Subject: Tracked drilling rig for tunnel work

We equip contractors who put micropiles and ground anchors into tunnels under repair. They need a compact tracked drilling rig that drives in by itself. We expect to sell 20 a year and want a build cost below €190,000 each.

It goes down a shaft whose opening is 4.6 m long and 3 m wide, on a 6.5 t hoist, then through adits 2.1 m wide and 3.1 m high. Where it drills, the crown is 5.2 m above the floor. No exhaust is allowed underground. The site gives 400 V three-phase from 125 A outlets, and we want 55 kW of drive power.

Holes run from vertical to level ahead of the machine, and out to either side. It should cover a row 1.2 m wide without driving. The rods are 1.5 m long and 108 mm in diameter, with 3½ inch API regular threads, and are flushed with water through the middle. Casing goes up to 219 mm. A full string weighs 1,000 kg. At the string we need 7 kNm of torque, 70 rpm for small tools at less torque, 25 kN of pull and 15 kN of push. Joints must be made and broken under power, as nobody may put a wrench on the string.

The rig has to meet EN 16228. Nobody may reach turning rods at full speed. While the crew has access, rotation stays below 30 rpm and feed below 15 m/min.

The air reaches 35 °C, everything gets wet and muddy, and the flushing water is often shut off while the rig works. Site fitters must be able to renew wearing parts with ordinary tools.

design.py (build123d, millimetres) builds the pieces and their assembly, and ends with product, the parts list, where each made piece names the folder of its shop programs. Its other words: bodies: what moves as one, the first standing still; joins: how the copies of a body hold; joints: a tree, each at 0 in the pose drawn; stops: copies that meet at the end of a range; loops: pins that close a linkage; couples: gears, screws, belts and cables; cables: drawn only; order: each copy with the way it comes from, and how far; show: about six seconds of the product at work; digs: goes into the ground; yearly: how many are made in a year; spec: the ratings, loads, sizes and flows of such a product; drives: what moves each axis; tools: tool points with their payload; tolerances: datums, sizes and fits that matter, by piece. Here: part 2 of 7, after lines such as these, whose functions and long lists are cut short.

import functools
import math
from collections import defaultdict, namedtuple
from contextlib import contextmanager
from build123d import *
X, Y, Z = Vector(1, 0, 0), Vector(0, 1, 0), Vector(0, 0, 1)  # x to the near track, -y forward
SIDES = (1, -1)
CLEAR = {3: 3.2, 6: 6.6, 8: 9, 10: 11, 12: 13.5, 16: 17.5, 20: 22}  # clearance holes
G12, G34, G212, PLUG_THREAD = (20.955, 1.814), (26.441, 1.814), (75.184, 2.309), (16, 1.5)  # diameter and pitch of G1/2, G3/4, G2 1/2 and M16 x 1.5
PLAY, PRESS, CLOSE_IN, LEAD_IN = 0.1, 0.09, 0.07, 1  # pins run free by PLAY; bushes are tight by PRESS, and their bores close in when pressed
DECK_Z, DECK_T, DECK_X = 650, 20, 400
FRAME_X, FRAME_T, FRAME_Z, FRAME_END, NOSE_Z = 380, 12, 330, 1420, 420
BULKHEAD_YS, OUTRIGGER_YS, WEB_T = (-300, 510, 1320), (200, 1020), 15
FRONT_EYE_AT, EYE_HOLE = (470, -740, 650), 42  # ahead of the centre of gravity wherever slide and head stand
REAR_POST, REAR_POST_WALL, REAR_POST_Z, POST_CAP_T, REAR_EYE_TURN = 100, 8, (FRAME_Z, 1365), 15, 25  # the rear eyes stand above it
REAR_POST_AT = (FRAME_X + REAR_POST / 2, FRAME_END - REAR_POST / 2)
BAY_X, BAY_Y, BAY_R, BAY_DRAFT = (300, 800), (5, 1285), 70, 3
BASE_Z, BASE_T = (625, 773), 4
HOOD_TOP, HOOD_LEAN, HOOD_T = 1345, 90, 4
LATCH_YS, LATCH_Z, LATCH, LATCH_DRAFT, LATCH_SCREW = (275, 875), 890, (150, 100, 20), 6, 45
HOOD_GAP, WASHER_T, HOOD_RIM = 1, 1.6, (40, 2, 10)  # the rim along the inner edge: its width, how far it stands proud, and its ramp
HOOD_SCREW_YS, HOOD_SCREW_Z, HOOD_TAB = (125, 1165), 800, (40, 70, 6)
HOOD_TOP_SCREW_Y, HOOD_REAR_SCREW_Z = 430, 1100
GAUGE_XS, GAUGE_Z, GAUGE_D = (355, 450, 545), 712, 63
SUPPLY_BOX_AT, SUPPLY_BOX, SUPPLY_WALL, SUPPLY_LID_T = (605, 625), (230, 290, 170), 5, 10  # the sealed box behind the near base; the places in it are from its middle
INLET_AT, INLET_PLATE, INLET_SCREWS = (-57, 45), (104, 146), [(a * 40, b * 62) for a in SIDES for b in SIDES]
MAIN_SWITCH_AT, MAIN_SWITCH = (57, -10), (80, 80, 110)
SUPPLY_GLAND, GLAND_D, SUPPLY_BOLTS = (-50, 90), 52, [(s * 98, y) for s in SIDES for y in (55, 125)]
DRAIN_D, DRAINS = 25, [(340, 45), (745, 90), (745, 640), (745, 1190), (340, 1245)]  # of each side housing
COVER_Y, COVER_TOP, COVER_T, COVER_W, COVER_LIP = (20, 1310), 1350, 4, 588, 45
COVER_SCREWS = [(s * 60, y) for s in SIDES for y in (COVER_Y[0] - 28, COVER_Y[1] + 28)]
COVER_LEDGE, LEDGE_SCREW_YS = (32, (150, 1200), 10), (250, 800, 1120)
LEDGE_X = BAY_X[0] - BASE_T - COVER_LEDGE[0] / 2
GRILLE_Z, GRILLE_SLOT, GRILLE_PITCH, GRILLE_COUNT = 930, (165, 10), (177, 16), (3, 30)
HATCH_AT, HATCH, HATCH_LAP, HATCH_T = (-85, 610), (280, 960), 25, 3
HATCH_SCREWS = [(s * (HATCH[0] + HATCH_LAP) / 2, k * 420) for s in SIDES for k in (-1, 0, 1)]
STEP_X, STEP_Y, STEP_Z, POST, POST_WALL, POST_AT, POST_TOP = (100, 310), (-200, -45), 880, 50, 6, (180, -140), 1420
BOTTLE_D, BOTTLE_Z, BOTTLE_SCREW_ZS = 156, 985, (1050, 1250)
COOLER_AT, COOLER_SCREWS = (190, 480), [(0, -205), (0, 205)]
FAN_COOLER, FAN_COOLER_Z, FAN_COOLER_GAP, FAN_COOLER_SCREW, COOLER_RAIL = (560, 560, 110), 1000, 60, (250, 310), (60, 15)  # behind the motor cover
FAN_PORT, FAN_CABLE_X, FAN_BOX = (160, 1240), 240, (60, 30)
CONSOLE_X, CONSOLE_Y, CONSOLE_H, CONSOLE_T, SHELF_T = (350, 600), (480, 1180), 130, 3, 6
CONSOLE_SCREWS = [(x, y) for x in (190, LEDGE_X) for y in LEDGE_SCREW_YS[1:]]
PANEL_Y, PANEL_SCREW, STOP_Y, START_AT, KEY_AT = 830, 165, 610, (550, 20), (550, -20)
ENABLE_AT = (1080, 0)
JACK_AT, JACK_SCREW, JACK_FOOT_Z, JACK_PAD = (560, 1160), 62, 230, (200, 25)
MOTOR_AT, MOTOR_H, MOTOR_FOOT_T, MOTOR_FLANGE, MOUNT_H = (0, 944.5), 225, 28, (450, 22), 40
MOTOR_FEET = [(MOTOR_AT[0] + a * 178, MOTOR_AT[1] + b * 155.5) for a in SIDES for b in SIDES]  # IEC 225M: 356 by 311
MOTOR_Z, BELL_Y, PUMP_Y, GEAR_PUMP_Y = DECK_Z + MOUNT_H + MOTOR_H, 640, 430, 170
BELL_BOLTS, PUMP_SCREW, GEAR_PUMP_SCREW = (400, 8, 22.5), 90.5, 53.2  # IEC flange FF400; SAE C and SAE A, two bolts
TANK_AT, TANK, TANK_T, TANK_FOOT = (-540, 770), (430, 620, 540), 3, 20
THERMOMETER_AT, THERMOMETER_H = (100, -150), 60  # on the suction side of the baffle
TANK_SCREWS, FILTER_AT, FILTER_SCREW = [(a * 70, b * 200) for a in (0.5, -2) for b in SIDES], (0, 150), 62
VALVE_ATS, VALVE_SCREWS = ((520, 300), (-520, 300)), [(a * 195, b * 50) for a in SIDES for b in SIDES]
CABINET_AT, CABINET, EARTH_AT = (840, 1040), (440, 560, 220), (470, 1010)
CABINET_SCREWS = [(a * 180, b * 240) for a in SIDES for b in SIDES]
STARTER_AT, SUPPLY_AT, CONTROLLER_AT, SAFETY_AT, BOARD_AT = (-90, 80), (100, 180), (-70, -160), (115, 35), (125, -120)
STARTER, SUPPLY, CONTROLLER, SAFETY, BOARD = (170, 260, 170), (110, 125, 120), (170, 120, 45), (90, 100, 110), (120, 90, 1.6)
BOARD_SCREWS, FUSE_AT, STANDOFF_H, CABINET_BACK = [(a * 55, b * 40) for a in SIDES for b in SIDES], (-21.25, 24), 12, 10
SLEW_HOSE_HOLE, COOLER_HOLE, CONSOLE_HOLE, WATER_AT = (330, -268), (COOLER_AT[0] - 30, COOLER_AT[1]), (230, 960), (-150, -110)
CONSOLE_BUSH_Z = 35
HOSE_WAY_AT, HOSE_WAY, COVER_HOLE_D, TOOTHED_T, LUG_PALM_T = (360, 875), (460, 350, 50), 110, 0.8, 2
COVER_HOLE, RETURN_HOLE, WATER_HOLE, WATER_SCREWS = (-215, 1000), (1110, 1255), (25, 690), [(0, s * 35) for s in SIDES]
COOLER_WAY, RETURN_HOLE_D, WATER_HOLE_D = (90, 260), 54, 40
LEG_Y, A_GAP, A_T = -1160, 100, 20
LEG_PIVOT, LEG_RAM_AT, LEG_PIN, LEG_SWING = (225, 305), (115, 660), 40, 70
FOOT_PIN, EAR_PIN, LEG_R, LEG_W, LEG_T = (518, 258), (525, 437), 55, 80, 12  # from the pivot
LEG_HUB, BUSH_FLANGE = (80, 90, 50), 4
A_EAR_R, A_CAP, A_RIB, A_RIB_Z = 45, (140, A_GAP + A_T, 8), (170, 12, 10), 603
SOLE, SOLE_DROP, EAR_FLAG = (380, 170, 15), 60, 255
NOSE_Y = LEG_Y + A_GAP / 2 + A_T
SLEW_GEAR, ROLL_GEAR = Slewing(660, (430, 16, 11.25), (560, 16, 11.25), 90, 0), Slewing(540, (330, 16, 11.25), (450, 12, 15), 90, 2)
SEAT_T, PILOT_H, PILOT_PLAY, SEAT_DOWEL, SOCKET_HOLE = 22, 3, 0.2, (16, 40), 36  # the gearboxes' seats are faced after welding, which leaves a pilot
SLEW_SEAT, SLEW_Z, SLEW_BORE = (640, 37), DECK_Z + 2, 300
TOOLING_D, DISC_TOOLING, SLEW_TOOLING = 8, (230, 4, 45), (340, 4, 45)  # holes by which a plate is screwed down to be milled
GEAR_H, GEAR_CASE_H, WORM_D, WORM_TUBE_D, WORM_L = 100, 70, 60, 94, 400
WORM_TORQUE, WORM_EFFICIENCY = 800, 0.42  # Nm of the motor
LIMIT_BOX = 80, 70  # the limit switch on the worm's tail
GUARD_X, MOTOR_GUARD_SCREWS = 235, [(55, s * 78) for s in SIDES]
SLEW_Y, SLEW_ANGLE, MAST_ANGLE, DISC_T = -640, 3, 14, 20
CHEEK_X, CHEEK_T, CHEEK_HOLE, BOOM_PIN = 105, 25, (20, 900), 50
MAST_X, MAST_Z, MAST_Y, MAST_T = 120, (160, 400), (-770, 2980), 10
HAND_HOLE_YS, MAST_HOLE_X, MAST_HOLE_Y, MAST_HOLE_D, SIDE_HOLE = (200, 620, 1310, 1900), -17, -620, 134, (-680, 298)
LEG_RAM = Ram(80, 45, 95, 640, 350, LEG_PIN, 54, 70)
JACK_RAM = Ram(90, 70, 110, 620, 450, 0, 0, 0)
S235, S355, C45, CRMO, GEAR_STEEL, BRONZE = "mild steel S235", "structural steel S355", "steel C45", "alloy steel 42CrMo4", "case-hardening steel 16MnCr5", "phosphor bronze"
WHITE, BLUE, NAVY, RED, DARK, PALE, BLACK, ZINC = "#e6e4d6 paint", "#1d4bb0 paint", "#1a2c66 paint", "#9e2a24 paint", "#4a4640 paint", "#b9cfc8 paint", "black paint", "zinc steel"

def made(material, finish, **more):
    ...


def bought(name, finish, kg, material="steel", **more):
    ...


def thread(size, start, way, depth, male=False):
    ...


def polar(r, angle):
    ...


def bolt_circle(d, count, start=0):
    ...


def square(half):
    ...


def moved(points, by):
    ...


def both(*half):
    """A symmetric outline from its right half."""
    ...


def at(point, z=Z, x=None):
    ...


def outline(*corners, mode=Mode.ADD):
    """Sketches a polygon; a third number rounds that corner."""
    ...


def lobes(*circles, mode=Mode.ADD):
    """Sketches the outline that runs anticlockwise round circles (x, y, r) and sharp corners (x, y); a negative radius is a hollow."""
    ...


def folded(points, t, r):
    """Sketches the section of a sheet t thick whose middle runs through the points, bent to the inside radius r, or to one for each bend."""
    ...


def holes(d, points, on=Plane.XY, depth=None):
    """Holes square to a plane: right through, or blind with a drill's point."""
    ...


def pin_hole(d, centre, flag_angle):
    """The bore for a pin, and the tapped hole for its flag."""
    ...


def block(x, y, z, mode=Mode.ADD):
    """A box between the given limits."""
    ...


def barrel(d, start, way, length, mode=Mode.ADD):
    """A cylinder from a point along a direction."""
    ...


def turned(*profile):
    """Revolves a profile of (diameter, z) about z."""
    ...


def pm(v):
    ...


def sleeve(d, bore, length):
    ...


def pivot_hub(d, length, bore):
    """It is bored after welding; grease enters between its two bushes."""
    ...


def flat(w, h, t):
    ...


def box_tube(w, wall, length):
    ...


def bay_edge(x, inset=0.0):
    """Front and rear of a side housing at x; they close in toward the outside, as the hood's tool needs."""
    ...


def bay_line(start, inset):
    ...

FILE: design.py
@made(S355, WHITE)
def make_deck():
    a, b, c, d = bay_line(DECK_X, BASE_T)
    tail = [(DECK_X, FRAME_END - REAR_POST), (FRAME_X, FRAME_END - REAR_POST), (FRAME_X, FRAME_END)]
    with BuildPart() as p:
        with BuildSketch():
            outline(*both((110, NOSE_Y), (110, -1020), (DECK_X, -795), a, (*b, BAY_R - BASE_T), (*c, BAY_R - BASE_T), d, *tail))
            with Locations((0, 880)):
                RectangleRounded(260, 640, 60, mode=Mode.SUBTRACT)  # air for the motor
            with Locations((0, VALVE_ATS[0][1])):
                RectangleRounded(540, 200, 40, mode=Mode.SUBTRACT)  # hose way
        extrude(amount=DECK_T)
        holes(SLEW_SEAT[0] + 0.4, [(0, SLEW_Y)])
        holes(56, [SLEW_HOSE_HOLE])
        holes(CLEAR[16], MOTOR_FEET)
        holes(CLEAR[12], moved(TANK_SCREWS, TANK_AT))
        holes(12, [q for centre in VALVE_ATS for q in moved(VALVE_SCREWS, centre)])
        holes(8, COVER_SCREWS + [EARTH_AT] + moved(WATER_SCREWS, WATER_AT) + moved(MOTOR_GUARD_SCREWS, (GUARD_X, SLEW_Y + worm_axis(SLEW_GEAR).Y)))
        for s in SIDES:
            holes(DRAIN_D, [(s * x, y) for x, y in DRAINS])
            holes(JACK_RAM.tube + 2, [(s * JACK_AT[0], JACK_AT[1])])
            holes(16, moved(square(JACK_SCREW), (s * JACK_AT[0], JACK_AT[1])))
    return p.part


@made(S355, WHITE)
def make_slew_seat():
    """A thick ring that is let into the deck between the frame's sides."""
    (d, t), pilot = SLEW_SEAT, case_bore(SLEW_GEAR) - PILOT_PLAY
    with BuildPart() as p:
        turned((SLEW_BORE, -t), (d, -t), (d, 0), (pilot, 0), (pilot, PILOT_H), (SLEW_BORE, PILOT_H))
        holes(16, bolt_circle(*SLEW_GEAR.inner))
        holes(TOOLING_D, bolt_circle(*SLEW_TOOLING))
    return p.part


def frame_side(side):
    x, top = FRAME_X - FRAME_T / 2, DECK_Z - DECK_T
    with BuildPart() as p:
        with BuildSketch(Plane.XY.offset(FRAME_Z)):
            folded([(side * u, y) for u, y in ((85, NOSE_Y), (85, NOSE_Y + 85), (x, -780), (x, FRAME_END))], FRAME_T, 40)
        extrude(amount=top - FRAME_Z)
        with BuildSketch(Plane.YZ):
            outline((NOSE_Y - 1, FRAME_Z), (-480, FRAME_Z), (-640, NOSE_Z), (NOSE_Y - 1, NOSE_Z))
        extrude(amount=side * 2 * FRAME_X, mode=Mode.SUBTRACT)
    return p.part


@made(S355, WHITE)
def make_near_frame_side():
    return frame_side(1)


@made(S355, WHITE)
def make_far_frame_side():
    return frame_side(-1)


@made(S355, WHITE)
def make_frame_bulkhead():
    with BuildPart() as p:
        with BuildSketch():
            outline(*both((FRAME_X - FRAME_T, FRAME_Z + WEB_T), (FRAME_X - FRAME_T, DECK_Z - DECK_T)))
            with Locations((0, 500)):
                SlotOverall(480, 150, mode=Mode.SUBTRACT)
        extrude(amount=WEB_T)
    return p.part


@made(S355, WHITE)
def make_belly_plate():
    with BuildPart() as p:
        with BuildSketch():
            outline(*both((FRAME_X - FRAME_T, -470), (FRAME_X - FRAME_T, BULKHEAD_YS[1] + 30)))
            with Locations((0, 40)):
                RectangleRounded(420, 380, 80, mode=Mode.SUBTRACT)
        extrude(amount=WEB_T)
        holes(13, [(s * 300, -400) for s in SIDES])  # drains
    return p.part


@made(S355, WHITE)
def make_nose_plate():
    """It closes the frame's nose to a box, which takes the twist of the legs."""
    with BuildPart() as p:
        with BuildSketch():
            outline(*both((98, NOSE_Y), (98, NOSE_Y + 80, 30), (FRAME_X + 7, -786, 50), (FRAME_X + 7, -640)))
        extrude(amount=WEB_T)
    return p.part


@made(S355, WHITE)
def make_outrigger():
    top = DECK_Z - DECK_T
    with BuildPart() as p:
        with BuildSketch():
            outline((FRAME_X, 500), (FRAME_X + 60, 500), (760, top - 25), (760, top), (FRAME_X, top))
        extrude(amount=FRAME_T)
    return p.part


@made(S355, WHITE)
def make_front_eye():
    """It is welded down the frame's side, and hooks round the deck's edge."""
    x, _, z = FRONT_EYE_AT
    with BuildPart() as p:
        with BuildSketch():
            lobes((FRAME_X, NOSE_Z), (FRAME_X + 35, NOSE_Z), (x, z, 48), (DECK_X - 50, DECK_Z), (DECK_X + 0.5, DECK_Z), (DECK_X + 0.5, DECK_Z - DECK_T - 0.5), (FRAME_X, DECK_Z - DECK_T - 0.5))
        extrude(amount=CHEEK_T / 2, both=True)
        holes(EYE_HOLE, [(x, z)])
    return p.part


@made(S355, WHITE)
def make_rear_post():
    """It carries a lifting eye above the hood, and the fan cooler."""
    return box_tube(REAR_POST, REAR_POST_WALL, REAR_POST_Z[1] - REAR_POST_Z[0])


@made(S355, WHITE)
def make_post_cap():
    with BuildPart() as p:
        with BuildSketch():
            RectangleRounded(REAR_POST + 16, REAR_POST + 16, 12)
        extrude(amount=POST_CAP_T)
    return p.part


@made(S355, WHITE)
def make_cooler_rail():
    with BuildPart() as p:
        add(flat(2 * REAR_POST_AT[0] + 50, *COOLER_RAIL))
        holes(10, [(s * FAN_COOLER_SCREW[0], 0) for s in SIDES])
    return p.part


# Stabilisers

A_WEB = ((150, 400), (72, 590))


@made(S355, WHITE)
def make_a_frame_plate():
    with BuildPart() as p:
        with BuildSketch():
            lobes(*both((*LEG_PIVOT, 50), (200, 400), (102, 605), (*LEG_RAM_AT, A_EAR_R)))
        extrude(amount=A_T)
        for s in SIDES:
            for x, z in (LEG_PIVOT, LEG_RAM_AT):
                pin_hole(LEG_PIN, (s * x, z), 90 + 90 * s)
    return p.part


@made(S355, WHITE)
def make_a_frame_back():
    with BuildPart() as p:
        add(make_a_frame_plate())
        holes(70, [(0, 500)])  # the legs' hoses
    return p.part


@made(S355, WHITE)
def make_a_frame_web():
    return flat(math.dist(*A_WEB), A_GAP, FRAME_T)


@made(S355, WHITE)
def make_a_frame_cap():
    return flat(*A_CAP)


@made(S355, WHITE)
def make_a_frame_rib():
    return flat(*A_RIB)


@made(S355, WHITE)
def make_leg_cheek():
    with BuildPart() as p:
        with BuildSketch():
            lobes((0, 0, LEG_R), (*FOOT_PIN, LEG_R), (*EAR_PIN, 42), (415, 322, -40))
        extrude(amount=LEG_T)
        holes(LEG_HUB[0] + 0.4, [(0, 0), FOOT_PIN])
        pin_hole(LEG_PIN, EAR_PIN, EAR_FLAG)
    return p.part


@made(S355, WHITE)
def make_leg_web():
    return flat(math.hypot(*FOOT_PIN) - 110, LEG_W - 2 * LEG_T, 10)


@made(S355, WHITE)
def make_leg_hub():
    return pivot_hub(*LEG_HUB)


@made(S355, ZINC)
def make_eye_spacer():
    return sleeve(60, LEG_PIN + 0.5, (A_GAP - LEG_RAM.eye) / 2 - 1)


@made(S355, PALE)
def make_foot_cheek():
    with BuildPart() as p:
        with BuildSketch():
            lobes((-175, -SOLE_DROP), (175, -SOLE_DROP), (175, -35), (0, 0, 50), (-175, -35))
        extrude(amount=A_T)
        pin_hole(LEG_PIN, (0, 0), 200)
        holes(26, [(s * 98, -29) for s in SIDES])
    return p.part


@made(S355, PALE)
def make_foot_sole():
    with BuildPart() as p:
        with BuildSketch():
            RectangleRounded(*SOLE[:2], 15)
        extrude(amount=SOLE[2])
    return p.part


@made(S355, DARK)
def make_jack_pad():
    d, t = JACK_PAD
    with BuildPart() as p:
        turned((34, 0), (d - 4, 0), (d, 2), (d, 12), (100, t), (CLEAR[16], t), (CLEAR[16], 12), (34, 12))
    return p.part


# Housings


def bay_wall(end, x, z):
    """Plane on the outside of a base's front (0) or rear (1)."""
    out = Vector(*polar(1, (BAY_DRAFT - 90, 90 - BAY_DRAFT)[end]))
    return Plane((x, bay_edge(x)[end], z), x_dir=Z.cross(out), z_dir=out)


def housing_base():
    with BuildPart() as p:
        with BuildSketch(Plane.XY.offset(BASE_Z[0])):
            folded(bay_line(BAY_X[0] + 0.2, BASE_T / 2), BASE_T, BAY_R - BASE_T)
        extrude(amount=BASE_Z[1] - BASE_Z[0])
        for end in (0, 1):  # notches for the deck
            with Locations(Location(bay_wall(end, DECK_X + 1, DECK_Z))):
                Box(300, 100, 20, align=((Align.MAX, Align.MIN)[end], Align.MAX, Align.CENTER), mode=Mode.SUBTRACT)
    return p.part


@made(S235, BLUE)
def make_near_base():
    with BuildPart() as p:
        add(housing_base())
        for x in GAUGE_XS:
            holes(GAUGE_D + 1, [(0, 0)], bay_wall(0, x, GAUGE_Z), 10)
        holes(GLAND_D + 2, [SUPPLY_GLAND], bay_wall(1, *SUPPLY_BOX_AT), 10)
        holes(CLEAR[8], SUPPLY_BOLTS, bay_wall(1, *SUPPLY_BOX_AT), 10)
    return p.part


@made(S235, BLUE)
def make_far_base():
    return housing_base()


@bought("large washer ISO 7093, 6.4 x 18 x 1.6", ZINC, 0.003)
def make_hood_washer():
    with BuildPart() as p:
        turned((6.4, 0), (18, 0), (18, WASHER_T), (6.4, WASHER_T))
    return p.part


def snap_bush(hole, bore):
    with BuildPart() as p:
        turned((bore, -8), (hole - 2, -8), (hole + 0.04, -6), (hole + 0.04, 0), (hole + 6, 0), (hole + 6, 2), (bore, 2))
    return p.part


@bought("nylon snap bush for a 40 hole, bore 32", "black plastic", 0.005, "PA6")
def make_hose_bush():
    return snap_bush(WATER_HOLE_D, 32)


@bought("nylon snap bush for a 54 hole, bore 45", "black plastic", 0.008, "PA6")
def make_return_bush():
    return snap_bush(RETURN_HOLE_D, 45)


@made(S235, BLUE)
def make_hood_tab():
    with BuildPart() as p:
        with BuildSketch():
            outline(*both((HOOD_TAB[0] / 2, -HOOD_TAB[1]), (HOOD_TAB[0] / 2, 16, 8)))
        extrude(amount=HOOD_TAB[2])
        holes(6, [(0, 0)])
    return p.part


def hood_seats(side):
    """Planes on a hood's outside at its screws: two low on its side, one on top and one at the rear; a tab lies under each, toward -y."""
    x, (cos, sin) = BAY_X[0] + HOOD_TAB[1] + 0.5, polar(1, BAY_DRAFT)
    low = [Plane((side * BAY_X[1], y, HOOD_SCREW_Z), x_dir=Y * side, z_dir=X * side) for y in HOOD_SCREW_YS]
    top = Plane((side * x, HOOD_TOP_SCREW_Y, HOOD_TOP - (x - BAY_X[0]) * sin / cos), x_dir=Y * -side, z_dir=(side * sin, 0, cos))
    rear = Plane((side * x, bay_edge(x)[1], HOOD_REAR_SCREW_Z), x_dir=Z * side, z_dir=(side * sin, cos, 0))
    return [*low, top, rear]


def hood_section(x, inset, low):
    front, rear = bay_edge(x, inset)
    top = HOOD_TOP - (x - BAY_X[0]) * math.tan(math.radians(BAY_DRAFT)) - inset
    lean = HOOD_LEAN / (HOOD_TOP - BASE_Z[1])
    return [(front - low * lean, BASE_Z[1] - low), (rear, BASE_Z[1] - low), (rear, top), (front + (top - BASE_Z[1]) * lean, top)]


def hood_block(side, inset, past, ramp=0):
    """With a ramp, its walls fall in by that slope from the rim's edge."""
    with BuildPart() as p:
        block((side * (BAY_X[0] - past), side * (BAY_X[1] - inset)), (BAY_Y[0] - 50, BAY_Y[1] + 50), (DECK_Z, HOOD_TOP + 50))
        inner, outer = ([Vector(side * x, y, z) for y, z in hood_section(x, inset + ramp * (x - BAY_X[0] - HOOD_RIM[0]), low)] for x, low in ((BAY_X[0] - past, 3 * past), (BAY_X[1] - inset, past)))
        for a, b, c in zip(inner, inner[1:] + inner[:1], outer):  # underside, rear, top and front
            split(bisect_by=Plane(a, z_dir=(c - a).cross(b - a) * side))
        fillet([e for e in p.edges() if abs(e.center().X) > BAY_X[0] + 1 and e.center().Z > BASE_Z[1] + 1], BAY_R - inset)
    return p.part


def hood_body(side, inset=0, past=0):
    """The hood as a solid, or with an inset the room inside it, which runs past the two open sides."""
    grown = inset * math.tan(math.radians(45 - LATCH_DRAFT / 2))
    with BuildPart() as p:
        add(hood_block(side, inset - HOOD_RIM[1], past))  # the rim
        add(hood_block(side, inset - HOOD_RIM[1], past, HOOD_RIM[1] / HOOD_RIM[2]), mode=Mode.INTERSECT)
        split(bisect_by=Plane((side * (BAY_X[0] + 2 * HOOD_RIM[0]), 0, 0), z_dir=X * -side))
        add(hood_block(side, inset, past))
        for y in LATCH_YS:  # recesses for the latches
            with BuildSketch(Plane((side * (BAY_X[1] - inset), y, LATCH_Z), x_dir=Y, z_dir=X * -side)):
                RectangleRounded(LATCH[0] + 2 * grown, LATCH[1] + 2 * grown, 22 + grown)
            extrude(amount=LATCH[2], taper=LATCH_DRAFT, mode=Mode.SUBTRACT)
            for depth, r in ((0, 3 * HOOD_T - inset), (LATCH[2], 2 * HOOD_T + inset)):  # rim and floor
                fillet([e for e in p.edges() if abs(side * e.center().X + inset + depth - BAY_X[1]) < 0.01 and math.dist((e.center().Y, e.center().Z), (y, LATCH_Z)) < 110], r)
    return p.part


def hood(side):
    with BuildPart() as p:
        add(hood_body(side))
        add(hood_body(side, HOOD_T, 20), mode=Mode.SUBTRACT)
        split(bisect_by=Plane.XY.offset(BASE_Z[1] + HOOD_GAP))
        split(bisect_by=Plane((side * (BAY_X[0] + HOOD_GAP), 0, 0), z_dir=X * side))
        holes(CLEAR[6], [(y + s * LATCH_SCREW, LATCH_Z) for y in LATCH_YS for s in SIDES], Plane.YZ.offset(side * BAY_X[1]))
        for seat in hood_seats(side):
            holes(CLEAR[6], [(0, 0)], seat.offset(1), 3 * HOOD_T)
    return p.part


@made("ASA", "#ebe8d8 plastic")
def make_near_hood():
    return hood(1)


@made("ASA", "#ebe8d8 plastic")
def make_far_hood():
    return hood(-1)


@bought("flush pull 140 x 90", "black plastic", 0.2, "zinc", threads=[thread(6, (s * LATCH_SCREW, 0, 0), Z, 12) for s in SIDES])
def make_hood_latch():  # a grip without its catch: the hood is screwed on
    with BuildPart() as p:
        with BuildSketch():
            RectangleRounded(LATCH[0] - 12, LATCH[1] - 12, 17)
        extrude(amount=LATCH[2] - 1)
        chamfer(p.edges().group_by(Axis.Z)[0], 5)
        block(pm(56), (-34, -10), (3, 20), Mode.SUBTRACT)
        block(pm(56), (-10, 34), (15, 20), Mode.SUBTRACT)
        for s in SIDES:
            barrel(6, (s * LATCH_SCREW, 0, 0), Z, 12, Mode.SUBTRACT)
    return p.part


@made(S235, NAVY)
def make_inner_wall():
    a, b, c, d = hood_section(BAY_X[0], 0, 0)
    with BuildPart() as p:
        with BuildSketch():
            outline((a[0], DECK_Z), (b[0], DECK_Z), (*c, BAY_R), (*d, BAY_R), a)
            with Locations(HOSE_WAY_AT):
                RectangleRounded(*HOSE_WAY, mode=Mode.SUBTRACT)  # hose way
        extrude(amount=BASE_T)
        holes(CLEAR[8], moved(CABINET_SCREWS, CABINET_AT))
        holes(RETURN_HOLE_D, [RETURN_HOLE])
    return p.part


@bought("rubber edge strip, angle 11 x 9, 1530 long", "black rubber", 0.08, "rubber EPDM")
def make_edge_strip():
    with BuildPart() as p:
        for grown, amount in ((8, 2), (-0.05, -7)):
            with BuildSketch():
                for by, mode in ((grown, Mode.ADD), (-3, Mode.SUBTRACT)):
                    RectangleRounded(HOSE_WAY[0] + 2 * by, HOSE_WAY[1] + 2 * by, HOSE_WAY[2] + by, mode=mode)
            extrude(amount=amount)
    return p.part


def edge_ring(d, deep):
    with BuildPart() as p:
        turned((d - 6, -deep), (d - 0.1, -deep), (d - 0.1, 0), (d + 16, 0), (d + 16, 2), (d - 6, 2))
    return p.part


@bought("rubber edge strip, angle 11 x 9, 345 long", "black rubber", 0.02, "rubber EPDM")
def make_edge_ring():
    return edge_ring(COVER_HOLE_D, 7)


@bought("rubber edge strip, angle 11 x 14, 420 long", "black rubber", 0.03, "rubber EPDM")
def make_mast_grommet():
    return edge_ring(MAST_HOLE_D, MAST_T + 2)


@made(S235, NAVY)
def make_cover_ledge():
    width, span, t = COVER_LEDGE
    with BuildPart() as p:
        block(pm(width / 2), span, (0, t))
        holes(8, [(0, y) for y in LEDGE_SCREW_YS])
    return p.part


@made(S235, NAVY)
def make_screw_pad():
    with BuildPart() as p:
        with BuildSketch():
            RectangleRounded(50, 50, 6)
        extrude(amount=10)
        holes(8, [(0, 0)])
    return p.part


@made(S235, NAVY)
def make_motor_cover():
    t, low, top = COVER_T, DECK_Z + COVER_T / 2, COVER_TOP - COVER_T / 2
    with BuildPart() as p:
        with BuildSketch(Plane.YZ):
            folded([(COVER_Y[0] - COVER_LIP, low), (COVER_Y[0], low), (COVER_Y[0], top), (COVER_Y[1], top), (COVER_Y[1], low), (COVER_Y[1] + COVER_LIP, low)], t, 4)
        extrude(amount=COVER_W / 2, both=True)
        with BuildSketch(Plane.XZ.offset(-COVER_Y[1])):  # the motor's fan draws straight through this grille
            with Locations((0, GRILLE_Z)), GridLocations(*GRILLE_PITCH, *GRILLE_COUNT):
                SlotOverall(*GRILLE_SLOT)
        extrude(amount=t, both=True, mode=Mode.SUBTRACT)
        with BuildSketch(Plane.XY.offset(COVER_TOP)):  # for the hatch, and for the cooler's hoses
            for centre, size in ((HATCH_AT, HATCH), (COOLER_HOLE, COOLER_WAY)):
                with Locations(centre):
                    RectangleRounded(*size, 30)
        extrude(amount=-t, mode=Mode.SUBTRACT)
        holes(CLEAR[8], moved(HATCH_SCREWS, HATCH_AT))
        holes(CLEAR[8], COVER_SCREWS + CONSOLE_SCREWS[:2] + moved(COOLER_SCREWS, COOLER_AT) + [(s * LEDGE_X, y) for s in SIDES for y in LEDGE_SCREW_YS])
        holes(90, [CONSOLE_HOLE])
        for d, centre in ((COVER_HOLE_D, COVER_HOLE), (WATER_HOLE_D, WATER_HOLE)):
            holes(d, [centre], Plane.XZ.offset(t - COVER_Y[0]), 2 * t)
        for d, x in ((RETURN_HOLE_D, FAN_PORT[0]), (RETURN_HOLE_D, -FAN_PORT[0]), (WATER_HOLE_D, FAN_CABLE_X)):  # to the fan cooler
            holes(d, [(x, FAN_PORT[1])], Plane.XZ.offset(t - COVER_Y[1]), 2 * t)
    return p.part


@made(S235, NAVY)
def make_service_hatch():
    """It lies over the pumps, the coupling and the motor's terminals."""
    with BuildPart() as p:
        with BuildSketch():
            RectangleRounded(HATCH[0] + 2 * HATCH_LAP, HATCH[1] + 2 * HATCH_LAP, 30)
        extrude(amount=HATCH_T)
        holes(CLEAR[8], HATCH_SCREWS)
    return p.part


@made(S235, WHITE)
def make_step():
    with BuildPart() as p:
        with BuildSketch(Plane.YZ.offset(STEP_X[0])):
            folded([(STEP_Y[0] + BASE_T / 2, STEP_Z - 95), (STEP_Y[0] + BASE_T / 2, STEP_Z - BASE_T / 2), (STEP_Y[1], STEP_Z - BASE_T / 2)], BASE_T, 6)
        extrude(amount=STEP_X[1] - STEP_X[0])
        with BuildSketch(Plane.XY.offset(STEP_Z)), Locations(POST_AT):
            RectangleRounded(POST + 0.4, POST + 0.4, 2 * POST_WALL)
        extrude(amount=-BASE_T, mode=Mode.SUBTRACT)
    return p.part


@made(S235, WHITE)
def make_step_leg():
    with BuildPart() as p:
        with BuildSketch():
            outline((STEP_Y[0] + BASE_T, DECK_Z), (STEP_Y[1], DECK_Z), (STEP_Y[1], STEP_Z - BASE_T), (STEP_Y[0] + BASE_T, STEP_Z - BASE_T, 6))
        extrude(amount=BASE_T)
    return p.part


@made(S235, BLUE)
def make_bottle_post():
    with BuildPart() as p:
        add(box_tube(POST, POST_WALL, POST_TOP - DECK_Z))
        holes(6, [(0, z - DECK_Z) for z in BOTTLE_SCREW_ZS], Plane.YZ.offset(POST / 2), 2 * POST_WALL)
    return p.part


@bought("powder fire extinguisher 6 kg", "#8c1620 paint", 9.5)
def make_extinguisher():
    with BuildPart() as p:
        barrel(BOTTLE_D, (0, 0, 0), Z, 400)
        fillet(p.edges().group_by(Axis.Z)[-1], 62)
        fillet(p.edges().group_by(Axis.Z)[0], 10)
        barrel(36, (0, 0, 395), Z, 45)
        block((-20, 85), pm(10), (440, 450))
        block((0, 75), pm(8), (415, 423))
        with BuildLine(Plane.YZ) as hose:
            FilletPolyline((0, 420), (-BOTTLE_D / 2 - 14, 420), (-BOTTLE_D / 2 - 14, 120), radius=70)
        with BuildSketch(Plane.XZ), Locations((0, 420)):
            Circle(8)
        sweep(path=hose.line)
        barrel(20, (0, -BOTTLE_D / 2 - 14, 130), -Z, 60)  # its nozzle
    return p.part


@bought("transport bracket with clamp strap for a 6 kg extinguisher", BLACK, 1.2)
def make_bottle_bracket():
    back = -BOTTLE_D / 2 - 12
    with BuildPart() as p:
        block((back, back + 4), pm(22), (-4, 300))
        for z, h in ((-4, 40), (190, 25)):
            barrel(BOTTLE_D + 6, (0, 0, z), Z, h)
            block((back, 0), pm(22), (z, z + h))
        barrel(BOTTLE_D - 0.06, (0, 0, 0), Z, 300, Mode.SUBTRACT)  # the strap is drawn tight
        holes(CLEAR[6], [(0, z - BOTTLE_Z) for z in BOTTLE_SCREW_ZS], Plane.YZ)
    return p.part


@bought("panel pressure gauge 63, 400 bar, with clamp", "#c9c6b8 paint", 0.25, "stainless steel")
def make_gauge():
    with BuildPart() as p:
        turned((0, -50), (14, -50), (14, -32), (GAUGE_D + 1, -32), (GAUGE_D + 1, 0), (76, 0), (74, 6), (62, 6), (62, 3), (0, 3))
    return p.part


SUPPLY_LID_SCREWS = [(a * (SUPPLY_BOX[0] / 2 - 12), b * (SUPPLY_BOX[1] / 2 - 12)) for a in SIDES for b in SIDES]
SUPPLY_LID_INSERTS = moved(INLET_SCREWS, INLET_AT) + moved(INLET_SCREWS, MAIN_SWITCH_AT)


@bought("insulating enclosure 230 x 290 x 170, IP66, with blind brass inserts and a sealing cable entry with strain relief", "#d8d6c4 plastic", 1.8, "PA6",
        threads=[thread(8, (x, y, 0), Z, 14) for x, y in SUPPLY_BOLTS] + [thread(6, (x, y, SUPPLY_BOX[2]), -Z, 14) for x, y in SUPPLY_LID_SCREWS])
def make_supply_box():
    """It holds all that stays live when the main switch is off."""
    (w, h, deep), t = SUPPLY_BOX, SUPPLY_WALL
    with BuildPart() as p:
        with BuildSketch():
            RectangleRounded(w, h, 12)
        extrude(amount=deep)
        with BuildSketch(Plane.XY.offset(t)):
            RectangleRounded(w - 2 * t, h - 2 * t, 12 - t)
        extrude(amount=deep, mode=Mode.SUBTRACT)
        for x, y in SUPPLY_BOLTS:
            barrel(20, (x, y, 0), Z, 20)
            barrel(8, (x, y, 0), Z, 14, Mode.SUBTRACT)
        for x, y in SUPPLY_LID_SCREWS:
            barrel(20, (x, y, deep), -Z, 25)
            barrel(6, (x, y, deep), -Z, 14, Mode.SUBTRACT)
        barrel(GLAND_D, (*SUPPLY_GLAND, 0), -Z, 16)
        holes(CORE_D, moved(square(CORE_OFF), SUPPLY_GLAND))
    return p.part


@bought("insulating enclosure lid 230 x 290, IP66, with gasket and blind brass inserts", "#d8d6c4 plastic", 0.7, "PA6", threads=[thread(6, (x, y, SUPPLY_LID_T), -Z, 8.5) for x, y in SUPPLY_LID_INSERTS])
def make_supply_lid():
    with BuildPart() as p:
        with BuildSketch():
            RectangleRounded(*SUPPLY_BOX[:2], 12)
            with Locations(MAIN_SWITCH_AT):
                Rectangle(MAIN_SWITCH[0] + 2, MAIN_SWITCH[1] + 2, mode=Mode.SUBTRACT)
        extrude(amount=SUPPLY_LID_T)
        holes(50, [INLET_AT])
        holes(CLEAR[6], SUPPLY_LID_SCREWS)
        for x, y in SUPPLY_LID_INSERTS:
            barrel(6, (x, y, SUPPLY_LID_T), -Z, 8.5, Mode.SUBTRACT)
    return p.part


@bought("CEE appliance inlet 400 V 125 A, 5 poles, angled, IP67, with flange gasket", "#b4382c plastic", 1.6, "PA6")
def make_power_inlet():
    with BuildPart() as p:
        with BuildSketch():
            RectangleRounded(*INLET_PLATE, 10)
        extrude(amount=8)
        barrel(72, (0, 0, 8), Z, 110)
        barrel(100, (0, 25, 150), -Y, 210)
        barrel(86, (0, -185, 150), Y, 70, Mode.SUBTRACT)
        holes(CLEAR[6], INLET_SCREWS, Plane.XY.offset(8), 9)
    return p.part


@bought("panel main switch 400 V 125 A, 3 poles, IP66, with flange gasket, padlockable rotary handle, earth terminal and terminal shrouds", "red plastic", 1, "PA6")
def make_main_switch():
    w, h, deep = MAIN_SWITCH
    with BuildPart() as p:
        with BuildSketch():
            RectangleRounded(*INLET_PLATE, 10)
        extrude(amount=8)
        block(pm(w / 2), pm(h / 2), (-deep, 0))
        barrel(70, (0, 0, 8), Z, 12)
        block(pm(9), pm(40), (20, 46))
        holes(8, [(y, 35) for y in (-24, 0, 24)], Plane.YZ)  # for padlocks
        holes(CLEAR[6], INLET_SCREWS)
    return p.part


@bought("flushing water ball valve G1 with foot", "brass", 1.4, "brass")
def make_water_valve():
    with BuildPart() as p:
        block(pm(20), pm(48), (0, 6))
        block(pm(30), pm(22), (0, 66))
        barrel(42, (-60, 0, 40), X, 120)
        block((-100, 9), pm(9), (72, 76))
        barrel(14, (0, 0, 66), Z, 8)
        barrel(25, (-60, 0, 40), X, 120, Mode.SUBTRACT)
        holes(CLEAR[8], WATER_SCREWS)
    return p.part


@made(S235, PALE)
def make_slew_motor_guard():
    with BuildPart() as p:
        with BuildSketch(Plane.YZ):
            folded(both((92, 2), (56, 2), (56, 122)), 4, [5, 45, 45, 5])
        extrude(amount=110)
        holes(CLEAR[8], MOTOR_GUARD_SCREWS)
    return p.part

@made(S235, NAVY)
def make_console_shelf():
    (x0, x1), (y0, y1) = CONSOLE_X, CONSOLE_Y
    with BuildPart() as p:
        with BuildSketch():
            outline((x0 - 10, y0 - 10, 8), (x1 + 10, y0 - 10, 8), (x1 + 10, y1 + 10, 8), (160, y1 + 10, 20), (160, 760, 20), (x0 - 10, 760, 20))
        extrude(amount=SHELF_T)
        holes(CLEAR[8], CONSOLE_SCREWS)
        holes(60, [CONSOLE_HOLE])
    return p.part


@made(S235, NAVY)
def make_console_shell():
    t, z = CONSOLE_T, CONSOLE_H / 2 - 12
    with BuildPart() as p:
        with BuildSketch(Plane.XZ.offset(-CONSOLE_Y[1])):
            folded([(CONSOLE_X[0] + t / 2, 0), (CONSOLE_X[0] + t / 2, CONSOLE_H - t / 2), (CONSOLE_X[1] - t / 2, CONSOLE_H - t / 2), (CONSOLE_X[1] - t / 2, 0)], t, 24)
        extrude(amount=CONSOLE_Y[1] - CONSOLE_Y[0])
        block((CONSOLE_X[1] - 10, CONSOLE_X[1]), (PANEL_Y - 150, PANEL_Y + 150), (z - 30, z + 30), Mode.SUBTRACT)
        holes(CLEAR[6], [(PANEL_Y + s * PANEL_SCREW, z) for s in SIDES], Plane.YZ.offset(CONSOLE_X[1]), 6)
        holes(22.3, moved([(STOP_Y, 0), START_AT, KEY_AT, ENABLE_AT], (0, z)), Plane.YZ.offset(CONSOLE_X[1]), 6)
        holes(WATER_HOLE_D, [(CONSOLE_HOLE[1], CONSOLE_BUSH_Z)], Plane.YZ.offset(CONSOLE_X[0] + 6), 8)
    return p.part


@made(S235, NAVY)
def make_console_end():
    with BuildPart() as p:
        with BuildSketch():
            outline(*both(((CONSOLE_X[1] - CONSOLE_X[0]) / 2 - CONSOLE_T, 0), ((CONSOLE_X[1] - CONSOLE_X[0]) / 2 - CONSOLE_T, CONSOLE_H - CONSOLE_T, 24)))
        extrude(amount=CONSOLE_T)
    return p.part


@bought("CAN lever panel with radio receiver, 24 V 5 W, with two stop relays, PL d, that the transmitter's stop or a lost link drops", "#d8d6c4 plastic", 2.2, "PA6")
def make_lever_panel():
    with BuildPart() as p:
        with BuildSketch():
            RectangleRounded(360, 84, 8)
        extrude(amount=5)
        block(pm(148), pm(28), (-80, 0))
        for k in range(6):
            barrel(9, (48 * k - 120, 0, 5), Z, 22)
            barrel(22, (48 * k - 120, 0, 27), Z, 18)
        holes(CLEAR[6], [(s * PANEL_SCREW, 0) for s in SIDES])
    return p.part


STOP_BUTTON = "one-piece latching mushroom stop switch, 22 mm, 2 NC, 24 V 3 A, IP67"


@bought(STOP_BUTTON, "red plastic", 0.06, "PA6", threads=[{"male": True, "d": 22, "pitch": 1.5, "from": [0, 0, -13], "to": [0, 0, -0.5]}])
def make_stop_button():
    with BuildPart() as p:
        turned((0, -47), (20, -47), (20, -13), (22, -13), (22, 0), (29.5, 0), (29.5, 11), (22, 11), (22, 20), (40, 20), (40, 33), (30, 39), (0, 39))
    return p.part


@bought(STOP_BUTTON, "grey plastic", 0.004, "PA6", threads=[{"male": False, "d": 22, "pitch": 1.5, "from": [0, 0, 0], "to": [0, 0, 6]}])
def make_stop_button_nut():
    return sleeve(29, 22, 6)


def panel_switch():
    with BuildPart() as p:
        turned((0, -47), (20, -47), (20, -13), (22.3, -13), (22.3, 0), (29.5, 0), (29.5, 11), (0, 11))
    return p.part


@bought("one-piece push button, 22 mm, 1 NO, 24 V 3 A, IP67, with its clamp nut", "yellow plastic", 0.04, "PA6")
def make_start_button():
    with BuildPart() as p:
        add(panel_switch())
        barrel(22, (0, 0, 11), Z, 4)
    return p.part


@bought("one-piece key selector switch, 22 mm, 2 positions, 1 NO + 1 NC, 24 V 3 A, IP67, with its clamp nut", "yellow plastic", 0.07, "PA6")
def make_mode_switch():
    with BuildPart() as p:
        add(panel_switch())
        block(pm(2), pm(11), (11, 40))
    return p.part


@bought("one-piece three-position enabling switch, 22 mm, 2 channels, 24 V 1 A, IP67, with its clamp nut", "black plastic", 0.05, "PA6")
def make_enabling_switch():
    with BuildPart() as p:
        add(panel_switch())
        barrel(24, (0, 0, 11), Z, 8)
    return p.part


@bought("plate oil cooler 30 kW, cooled by water, 200 L/min, with bypass valve and claw coupling, in its casing", NAVY, 22, "stainless steel")
def make_oil_cooler():
    with BuildPart() as p:
        block(pm(100), pm(180), (0, 180))
        fillet(p.edges().filter_by(Axis.Y).group_by(Axis.Z)[-1], 40)
        block(pm(40), pm(225), (0, 5))
        barrel(42, (-60, 180, 90), Y, 50)  # the site's water comes in here
        barrel(25, (-60, 180, 90), Y, 50, Mode.SUBTRACT)
        holes(CLEAR[8], COOLER_SCREWS)
    return p.part


FAN_COOLER_SCREWS = [(a * FAN_COOLER_SCREW[0], b * FAN_COOLER_SCREW[1]) for a in SIDES for b in SIDES]


@bought("air-blast oil cooler 0.5 kW/K, 200 L/min, with thermostatic bypass, brackets and guarded suction fan 400 V 0.55 kW", BLACK, 38, "aluminium")
def make_fan_cooler():
    """It cools the oil whether the flush runs or not, and blows to the rear."""
    (w, h, t), gap, (x, y) = FAN_COOLER, FAN_COOLER_GAP, FAN_COOLER_SCREW
    with BuildPart() as p:
        block(pm(w / 2), pm(h / 2), (gap, gap + t))
        with Locations((0, 0, gap)), GridLocations(20, 1, 23, 1):  # the core's air ways
            Box(10, h - 160, 20, mode=Mode.SUBTRACT)
        for u in pm(x):
            for s in SIDES:
                block((u - 20, u + 20), (s * (h / 2 - 6), s * (y + 20)), (0, 6))
                block((u - 20, u + 20), (s * (h / 2 - 6), s * h / 2), (0, gap))
        for s in SIDES:
            barrel(50, (s * FAN_PORT[0], FAN_PORT[1] - FAN_COOLER_Z, gap), -Z, 20)
        with Locations((-FAN_CABLE_X, FAN_PORT[1] - FAN_COOLER_Z, gap)):  # the fan's terminal box, with its gland
            Box(FAN_BOX[0], FAN_BOX[0], FAN_BOX[1] - 10, align=(Align.CENTER, Align.CENTER, Align.MAX))
            Cylinder(9, FAN_BOX[1], align=(Align.CENTER, Align.CENTER, Align.MAX))
        with Locations((0, 0, gap + t)):
            Cylinder(250, 90, align=(Align.CENTER, Align.CENTER, Align.MIN))
        for r in range(90, 240, 20):  # the guard's rings
            turned(*[(2 * q, gap + t + z) for q, z in ((r, 90), (r + 4, 90), (r + 4, 94), (r, 94))])
        barrel(150, (0, 0, gap + t), Z, 150)
        holes(CLEAR[10], FAN_COOLER_SCREWS)
    return p.part


# Power unit, valves and switchgear


MOTOR, PUMP = "induction motor IEC 225M B35, 55 kW, 1470 rpm, 400 V 98 A, with thermistors", "load-sensing axial piston pump 90 cm3 with power limiter and suction elbow 63, SAE C, 130 L/min, 250 bar"
SHAFT_IN, COUPLING = 150, (120, 36, 196)  # the shafts' length inside their cases; the coupling's diameter and its ends from the motor
MOTOR_SHAFT, PUMP_SHAFT = (60, 140, 18, 4), (32, 56, 10, 3)  # diameter and length; width of the key, DIN 6885, and how far it stands out of the shaft
SUCTION_Y, SUCTION_BORE = 335, 63


def keyed_shaft(d, length, w, h):
    """It looks out of its case toward +z."""
    with BuildPart() as p:
        turned((0, -SHAFT_IN), (d + 0.02, -SHAFT_IN), (d + 0.02, length - 1), (d - 2, length), (0, length))
        block((0, d / 2 + h), pm(w / 2), (14, length - 3))
    return p.part


@bought(MOTOR, "steel", 5.5)
def make_motor_shaft():
    return keyed_shaft(*MOTOR_SHAFT)


@bought(PUMP, "steel", 1.5)
def make_pump_shaft():
    return keyed_shaft(*PUMP_SHAFT)


@bought("jaw coupling 685 Nm, bores 60 and 32 with keyways", "blackened steel", 7)
def make_coupling():
    d, front, back = COUPLING
    with BuildPart() as p:
        turned((0, front), (d, front), (d, back), (0, back))
        for (bore, _, w, h), span in ((MOTOR_SHAFT, (front, MOTOR_SHAFT[1])), (PUMP_SHAFT, (BELL_Y - PUMP_Y - PUMP_SHAFT[1] - 1, back))):
            barrel(bore, (0, 0, span[0]), Z, span[1] - span[0], Mode.SUBTRACT)
            block((0, bore / 2 + h + 0.3), pm(w / 2), span, Mode.SUBTRACT)
    return p.part


@bought(MOTOR, DARK, 380, "cast iron")
def make_motor():
    with BuildPart() as p:
        barrel(MOTOR_FLANGE[0], (0, BELL_Y, 0), Y, MOTOR_FLANGE[1])
        holes(19, bolt_circle(*BELL_BOLTS), Plane.XZ.offset(-BELL_Y))
        barrel(330, (0, BELL_Y, 0), Y, 110)
        barrel(390, (0, BELL_Y + 110, 0), Y, 410)
        with Locations(*[at((0, BELL_Y + 300, 0), Y, Vector(x, 0, z)) for x, z in bolt_circle(2, 24, 7.5)[:12]]):
            Box(430, 8, 380)  # cooling fins
        barrel(440, (0, BELL_Y + 490, 0), Y, 160)
        block(pm(115), (BELL_Y + 110, BELL_Y + 350), (180, 330))
        for s in SIDES:
            block((s * 110, s * 215), (MOTOR_AT[1] - 190, MOTOR_AT[1] + 185), (-MOTOR_H, MOTOR_FOOT_T - MOTOR_H))
            block((s * 110, s * 140), (MOTOR_AT[1] - 190, MOTOR_AT[1] + 185), (-MOTOR_H, -125))
        for x, y in MOTOR_FEET:
            barrel(19, (x, y, -MOTOR_H), Z, MOTOR_FOOT_T, Mode.SUBTRACT)
        barrel(MOTOR_SHAFT[0] + PLAY, (0, BELL_Y, 0), Y, SHAFT_IN + 0.5, Mode.SUBTRACT)
    return p.part


@bought("rubber mount 100 x 40, M16 stud and socket", "black rubber", 0.9, "steel and rubber", threads=[thread(16, (0, 0, MOUNT_H), Z, 46, True), thread(16, (0, 0, 0), Z, 23)])
def make_motor_mount():
    with BuildPart() as p:
        turned((16, 0), (100, 0), (100, MOUNT_H), (16, MOUNT_H), (16, MOUNT_H + 46), (0, MOUNT_H + 46), (0, 23), (16, 23))
    return p.part


@bought("bell housing IEC 225 to SAE C", "aluminium", 11, "aluminium", threads=[thread(16, (s * PUMP_SCREW, 0, BELL_Y - PUMP_Y), -Z, 28) for s in SIDES])
def make_bell_housing():
    length = BELL_Y - PUMP_Y
    with BuildPart() as p:
        turned((310, 0), (MOTOR_FLANGE[0], 0), (MOTOR_FLANGE[0], 20), (340, 20), (240, length), (127, length), (127, length - 28), (215, length - 28))
        holes(CLEAR[16], bolt_circle(*BELL_BOLTS))
        for s in SIDES:
            barrel(16, (s * PUMP_SCREW, 0, length), -Z, 28, Mode.SUBTRACT)
    return p.part


@bought(PUMP, BLACK, 50.5, "cast iron", threads=[thread(10, (s * GEAR_PUMP_SCREW, 0, PUMP_Y - GEAR_PUMP_Y), -Z, 22) for s in SIDES])
def make_main_pump():
    length = PUMP_Y - GEAR_PUMP_Y
    with BuildPart() as p:
        with BuildSketch():
            lobes((PUMP_SCREW, 0, 20), (0, 0, 75), (-PUMP_SCREW, 0, 20), (0, 0, 75))
        extrude(amount=20)
        with BuildSketch(Plane.XY.offset(20)):
            RectangleRounded(144, 190, 40)
        extrude(amount=length - 20)
        block(pm(35), (95, 135), (120, 230))
        barrel(90, (0, -90, PUMP_Y - SUCTION_Y), -Y, 105)  # suction elbow
        barrel(126.9, (0, 0, 0), -Z, 12)
        barrel(PUMP_SHAFT[0] + PLAY, (0, 0, -12), Z, SHAFT_IN + 12.5, Mode.SUBTRACT)
        holes(CLEAR[16], [(s * PUMP_SCREW, 0) for s in SIDES])
        for s in SIDES:
            barrel(10, (s * GEAR_PUMP_SCREW, 0, length), -Z, 22, Mode.SUBTRACT)
    return p.part


@bought("gear pump 28 cm3, SAE A, 40 L/min, 250 bar", "aluminium", 5, "aluminium")
def make_gear_pump():
    with BuildPart() as p:
        with BuildSketch():
            lobes((GEAR_PUMP_SCREW, 0, 13), (0, 0, 48), (-GEAR_PUMP_SCREW, 0, 13), (0, 0, 48))
        extrude(amount=12)
        with BuildSketch(Plane.XY.offset(12)):
            RectangleRounded(80, 105, 20)
        extrude(amount=100)
        holes(CLEAR[10], [(s * GEAR_PUMP_SCREW, 0) for s in SIDES])
    return p.part


TANK_PORT, DRAIN_PORT, SOCKET_L, SUCTION_VALVE_L, SUCTION_TAIL = (-245, 95), (-240, 330), 20, 115, 60
BAFFLE_Y, BAFFLE_H, CLEAN_OUT_AT, CLEAN_OUT_D, LEAK_BLOCK_L = -20, 380, (-150, 200), 200, 90


@made(S235, NAVY)
def make_tank_shell():
    half = (TANK[1] - TANK_T) / 2
    with BuildPart() as p:
        with BuildSketch(Plane.YZ):
            folded(both((half, TANK[2]), (half, TANK_T / 2)), TANK_T, 6)
        extrude(amount=TANK[0] / 2, both=True)
    return p.part


def tank_end():
    with BuildPart() as p:
        with BuildSketch():
            outline(*both((TANK[1] / 2 - TANK_T, TANK_T, 6), (TANK[1] / 2 - TANK_T, TANK[2])))
        extrude(amount=TANK_T)
    return p.part


@made(S235, NAVY)
def make_tank_side():
    with BuildPart() as p:
        add(tank_end())
        holes(CLEAN_OUT_D, [CLEAN_OUT_AT])
    return p.part


@made(S235, NAVY)
def make_tank_port_side():
    with BuildPart() as p:
        add(tank_end())
        holes(70, [TANK_PORT])
        holes(18, [DRAIN_PORT])
    return p.part


@made(S235, "steel")
def make_tank_baffle():
    """It parts the return from the suction; the oil passes over it and by its cut corners."""
    half = TANK[0] / 2 - TANK_T
    with BuildPart() as p:
        with BuildSketch():
            outline(*both((half - 70, TANK_T), (half, TANK_T + 70), (half, BAFFLE_H)))
        extrude(amount=TANK_T)
    return p.part


@bought("tank clean-out cover for a 200 hole, with gasket, clamp bar and centre bolt", "aluminium", 1.6, "aluminium")
def make_clean_out_cover():  # its clamp bar behind the wall is left out
    d = CLEAN_OUT_D
    with BuildPart() as p:
        turned((0, -6), (d - 2, -6), (d, -4), (d, 0), (d + 40, 0), (d + 40, 6), (60, 16), (24, 16), (24, 26), (0, 26))
    return p.part


@bought("weld socket G2 1/2", "steel", 0.26, threads=[thread(G212, (0, 0, 0), Z, SOCKET_L)])
def make_suction_socket():
    return sleeve(88, G212[0], SOCKET_L)


@bought("weld socket G1/2", "steel", 0.04, threads=[thread(G12, (0, 0, 0), Z, SOCKET_L)])
def make_drain_socket():
    return sleeve(28, G12[0], SOCKET_L)


@bought("suction ball valve G2 1/2, male, with drain tap and swivel hose tail at 45 degrees", "brass", 4.2, "brass", threads=[thread(G212, (0, 0, 0), -Z, 18, True)])
def make_suction_valve():
    d, knee, way = SUCTION_BORE + 12, Vector(0, 0, SUCTION_VALVE_L), (Z - X).normalized()
    with BuildPart() as p:
        turned((0, -18), (G212[0], -18), (G212[0], 0), (86, 0), (86, 20), (104, 28), (104, 72), (d + 6, 80), (d + 6, SUCTION_VALVE_L + 17), (0, SUCTION_VALVE_L + 17))
        barrel(d, knee, way, SUCTION_TAIL)
        barrel(20, (0, 0, 50), Y, 72)
        block((-120, 12), (68, 72), (38, 62))
        barrel(SUCTION_BORE, (0, 0, -18), Z, SUCTION_VALVE_L + 30, Mode.SUBTRACT)
        barrel(SUCTION_BORE - 1, knee, way, SUCTION_TAIL, Mode.SUBTRACT)
    return p.part


@bought("leak oil manifold G1/2 male, four ports", ZINC, 0.7, threads=[thread(G12, (0, 0, 0), -Z, 14, True)])
def make_leak_manifold():
    with BuildPart() as p:
        block(pm(16), pm(16), (0, LEAK_BLOCK_L))
        barrel(G12[0], (0, 0, 0), -Z, 14)
        holes(14, [(0, 0)])
    return p.part


@made(S235, NAVY)
def make_tank_lid():
    with BuildPart() as p:
        with BuildSketch():
            RectangleRounded(TANK[0] + 10, TANK[1] + 10, 8)
        extrude(amount=8)
        holes(100, [FILTER_AT])
        holes(18, [THERMOMETER_AT])
        holes(8, moved([(s * FILTER_SCREW, 0) for s in SIDES], FILTER_AT))
    return p.part


@made(S235, NAVY)
def make_tank_foot():
    with BuildPart() as p:
        with BuildSketch():
            Rectangle(TANK[0] - 40, 50)
        extrude(amount=TANK_FOOT)
        holes(12, sorted({(x, 0) for x, _ in TANK_SCREWS}))
    return p.part


@bought("tank-top return filter 10 micron, 200 L/min, with filler, breather, level and clogging switches", "aluminium", 3.5, "aluminium")
def make_return_filter():
    with BuildPart() as p:
        turned((0, -300), (96, -300), (96, 0), (148, 0), (148, 10), (104, 10), (104, 60), (80, 70), (0, 70))
        holes(CLEAR[8], [(s * FILTER_SCREW, 0) for s in SIDES])
    return p.part


@bought("oil temperature sensor Pt1000, G1/2, stem 250, with M12 plug", "stainless steel", 0.2, "stainless steel", threads=[thread(G12, (0, 0, 0), -Z, 14, True)])
def make_oil_thermometer():
    with BuildPart() as p:
        with BuildSketch():
            RegularPolygon(13.5, 6, major_radius=False)
        extrude(amount=10)
        turned((0, -250), (8, -250), (8, -14), (G12[0], -14), (G12[0], 0), (18, 0), (18, THERMOMETER_H - SOCKET_L), (0, THERMOMETER_H - SOCKET_L))
    return p.part


@bought("proportional valve bank, 8 sections, 130 L/min, 250 bar, 24 V coils, with dump valve, monitored creep valve that its spring sets to creep, and port reliefs", DARK, 52, "cast iron")
def make_valve_bank():
    with BuildPart() as p:
        block(pm(210), pm(65), (0, 15))
        block(pm(178), pm(50), (15, 130))
        for k in range(8):
            x = 44 * k - 154
            barrel(36, (x, -105, 80), Y, 210)  # coils
            for s in SIDES:
                barrel(26, (x, s * 24, 130), Z, 20)  # work ports
        holes(CLEAR[12], VALVE_SCREWS)
    return p.part


def device_screws(size, centre=(0, 0)):
    return moved([(s * (size[0] / 2 + 10), 0) for s in SIDES], centre)


def device(size):
    with BuildPart() as p:
        block(pm(size[0] / 2 + 18), pm(20), (0, 4))
        block(pm(size[0] / 2), pm(size[1] / 2), (0, size[2]))
        for s in SIDES:  # terminals
            block(pm(size[0] / 2 - 15), (s * size[1] / 2, s * (size[1] / 2 - 18)), (size[2] - 20, size[2]), Mode.SUBTRACT)
        holes(CLEAR[6], device_screws(size))
    return p.part


DEVICES = {"Soft starter": (STARTER, STARTER_AT), "Power supply": (SUPPLY, SUPPLY_AT), "Controller": (CONTROLLER, CONTROLLER_AT), "Safety controller": (SAFETY, SAFETY_AT)}
DEVICE_SCREWS = [q for size, centre in DEVICES.values() for q in device_screws(size, centre)]
LID_SCREWS = [(a * (CABINET[0] / 2 - 10), b * (CABINET[1] / 2 - 10)) for a in SIDES for b in SIDES]
CABINET_GLANDS, EARTH_STUD, CORE_D, CORE_OFF = [(-75, 140), (-135, 140), (30, 45), (90, 45), (150, 45), (30, 105)], (170, 100), 16, 8.5
FIVE_WIRES = [(12, -8, 8), (0, -8, 8), (-12, -8, 8), (-6, 8, 8), (6, 8, 8)]
GLAND_BORES = [*[[(u, v, CORE_D) for u, v in square(CORE_OFF)]] * 2, [(8, -8, 12), (-8, -8, 12), (-8, 8, 8), (8, 8, 8)],  # place and diameter of each cable
               FIVE_WIRES, [(u, v, 8) for u, v in square(6)], FIVE_WIRES]
ENCLOSURE = "steel enclosure 440 x 560 x 220, IP65, with mounting plate, earth stud and sealing cable entries with strain relief"


@bought(ENCLOSURE, "light grey paint", 16, threads=[thread(6, (x, y, CABINET_BACK), -Z, CABINET_BACK) for x, y in DEVICE_SCREWS]
        + [thread(3, (x, y, CABINET_BACK), -Z, CABINET_BACK) for x, y in moved(BOARD_SCREWS, BOARD_AT)] + [thread(6, (x, y, CABINET[2]), -Z, 20) for x, y in LID_SCREWS]
        + [thread(8, (EARTH_STUD[0], -CABINET[1] / 2, EARTH_STUD[1]), -Y, 12, True)])
def make_cabinet():
    w, h, deep = CABINET
    with BuildPart() as p:
        block(pm(w / 2), pm(h / 2), (0, deep))
        block(pm(w / 2 - 2), pm(h / 2 - 2), (CABINET_BACK, deep), Mode.SUBTRACT)
        for x, y in LID_SCREWS:
            block((x - 10, x + 10), (y - 10, y + 10), (deep - 25, deep))
            barrel(6, (x, y, deep), -Z, 20, Mode.SUBTRACT)
        holes(CLEAR[8], CABINET_SCREWS)
        holes(6, DEVICE_SCREWS)
        holes(3, moved(BOARD_SCREWS, BOARD_AT))
        for (x, z), bores in zip(CABINET_GLANDS, GLAND_BORES):
            barrel(GLAND_D, (x, -h / 2, z), -Y, 8)
            for u, v, d in bores:
                barrel(d, (x + u, -h / 2 - 8, z + v), Y, 12, Mode.SUBTRACT)
        barrel(8, (EARTH_STUD[0], -h / 2, EARTH_STUD[1]), -Y, 12)
    return p.part


@bought("tubular cable lug 25 mm2, M8", "tin", 0.012, "copper")
def make_earth_lug():
    with BuildPart() as p:
        with BuildSketch():
            lobes((0, 0, 8), (-16, 4), (-16, -4))
        extrude(amount=LUG_PALM_T)
        barrel(9, (-14, 0, 4.5), -X, 18)
        holes(8.4, [(0, 0)])
    return p.part


@bought("toothed lock washer DIN 6798 A 8.4", ZINC, 0.001)
def make_toothed_washer():
    with BuildPart() as p:
        turned((8.4, 0), (15, 0), (15, TOOTHED_T), (8.4, TOOTHED_T))
    return p.part


@bought("steel enclosure lid 440 x 560, with gasket", "light grey paint", 4)
def make_cabinet_lid():
    with BuildPart() as p:
        block(pm(CABINET[0] / 2), pm(CABINET[1] / 2), (0, 2))
        holes(CLEAR[6], LID_SCREWS)
    return p.part


@bought("soft starter 400 V 55 kW 105 A with main and control fuses, overload and thermistor relay, two contactors with mirror contacts, and a breaker for a 0.55 kW fan behind them", "grey plastic", 7, "PA6")
def make_soft_starter():
    return device(STARTER)


@bought("power supply 400 V to 24 V, 20 A 480 W", "aluminium", 1.5, "aluminium")
def make_power_supply():
    return device(SUPPLY)


@bought("sealed CAN controller 24 V with 48 drivers of 2 A and 16 inputs", "black plastic", 1.2, "aluminium")
def make_controller():
    return device(CONTROLLER)


@bought("safety controller 24 V 8 W, PL e, with 28 inputs, test pulses, two two-channel speed monitors, monitored reset, feedback inputs and eight relay outputs", "yellow plastic", 0.6, "PA6")
def make_safety_controller():
    return device(SAFETY)


@made("FR4", "green plastic")
def make_stop_board():
    with BuildPart() as p:
        with BuildSketch():
            Rectangle(*BOARD[:2])
        extrude(amount=BOARD[2])
        holes(CLEAR[3], BOARD_SCREWS)
        holes(2.7, [FUSE_AT])
    return p.part


@bought("hexagon standoff M3 x 12, male and female", "brass", 0.003, "brass", threads=[thread(3, (0, 0, 0), -Z, 6, True), thread(3, (0, 0, STANDOFF_H), -Z, 8)])
def make_standoff():
    with BuildPart() as p:
        with BuildSketch():
            RegularPolygon(2.75, 6, major_radius=False)
        extrude(amount=STANDOFF_H)
        barrel(3, (0, 0, 0), -Z, 6)
        barrel(3, (0, 0, STANDOFF_H), -Z, 8, Mode.SUBTRACT)
    return p.part


# Worm slewing gearboxes: they stand on z = 0, the worm lies along x behind the ring


def gear_name(gear):
    return f"worm slewing gearbox {gear.d}, {gear.ratio}:1, four-point ball race, sealed, with brake, cam limit switch and orbital motor 315 cm3, {WORM_TORQUE} Nm"


def worm_axis(gear):
    return Vector(0, gear.d / 2 - 13 + WORM_D / 2, WORM_TUBE_D / 2)


def race_d(gear):
    return (gear.inner[0] + gear.outer[0]) / 2


def case_bore(gear):
    return gear.inner[0] - 50


def seat_dowels(gear, circle):
    """They stand between the bolts, and take the torque that gravity reverses."""
    return bolt_circle(circle[0], gear.dowels)


def gear_case(gear):
    worm, race = worm_axis(gear), race_d(gear)
    with BuildPart() as p:
        barrel(gear.d, (0, 0, 0), Z, GEAR_CASE_H)
        barrel(WORM_TUBE_D, worm - X * (WORM_L / 2), X, WORM_L)
        with BuildSketch(Plane.XZ):
            outline((race / 2, 15), (gear.d / 2 - 12, 15), (gear.d / 2 - 12, GEAR_H), (race / 2, GEAR_H), (race / 2, 57), (race / 2 + 12, 45), (race / 2, 33))
        revolve(axis=Axis.Z, mode=Mode.SUBTRACT)
        barrel(WORM_D + 2, worm - X * 100, X, 200, Mode.SUBTRACT)
        barrel(40.1, worm - X * 180, X, 400, Mode.SUBTRACT)
        block((-WORM_L / 2 - LIMIT_BOX[0], -WORM_L / 2), (worm.Y - LIMIT_BOX[1] / 2, worm.Y + LIMIT_BOX[1] / 2), (worm.Z - LIMIT_BOX[1] / 2, worm.Z + LIMIT_BOX[1] / 2))
        holes(case_bore(gear), [(0, 0)])
        holes(CLEAR[16], bolt_circle(*gear.inner))
        for x, y in seat_dowels(gear, gear.inner):
            barrel(SEAT_DOWEL[0], (x, y, 0), Z, SEAT_DOWEL[1] / 2 + 2, Mode.SUBTRACT)
    return p.part
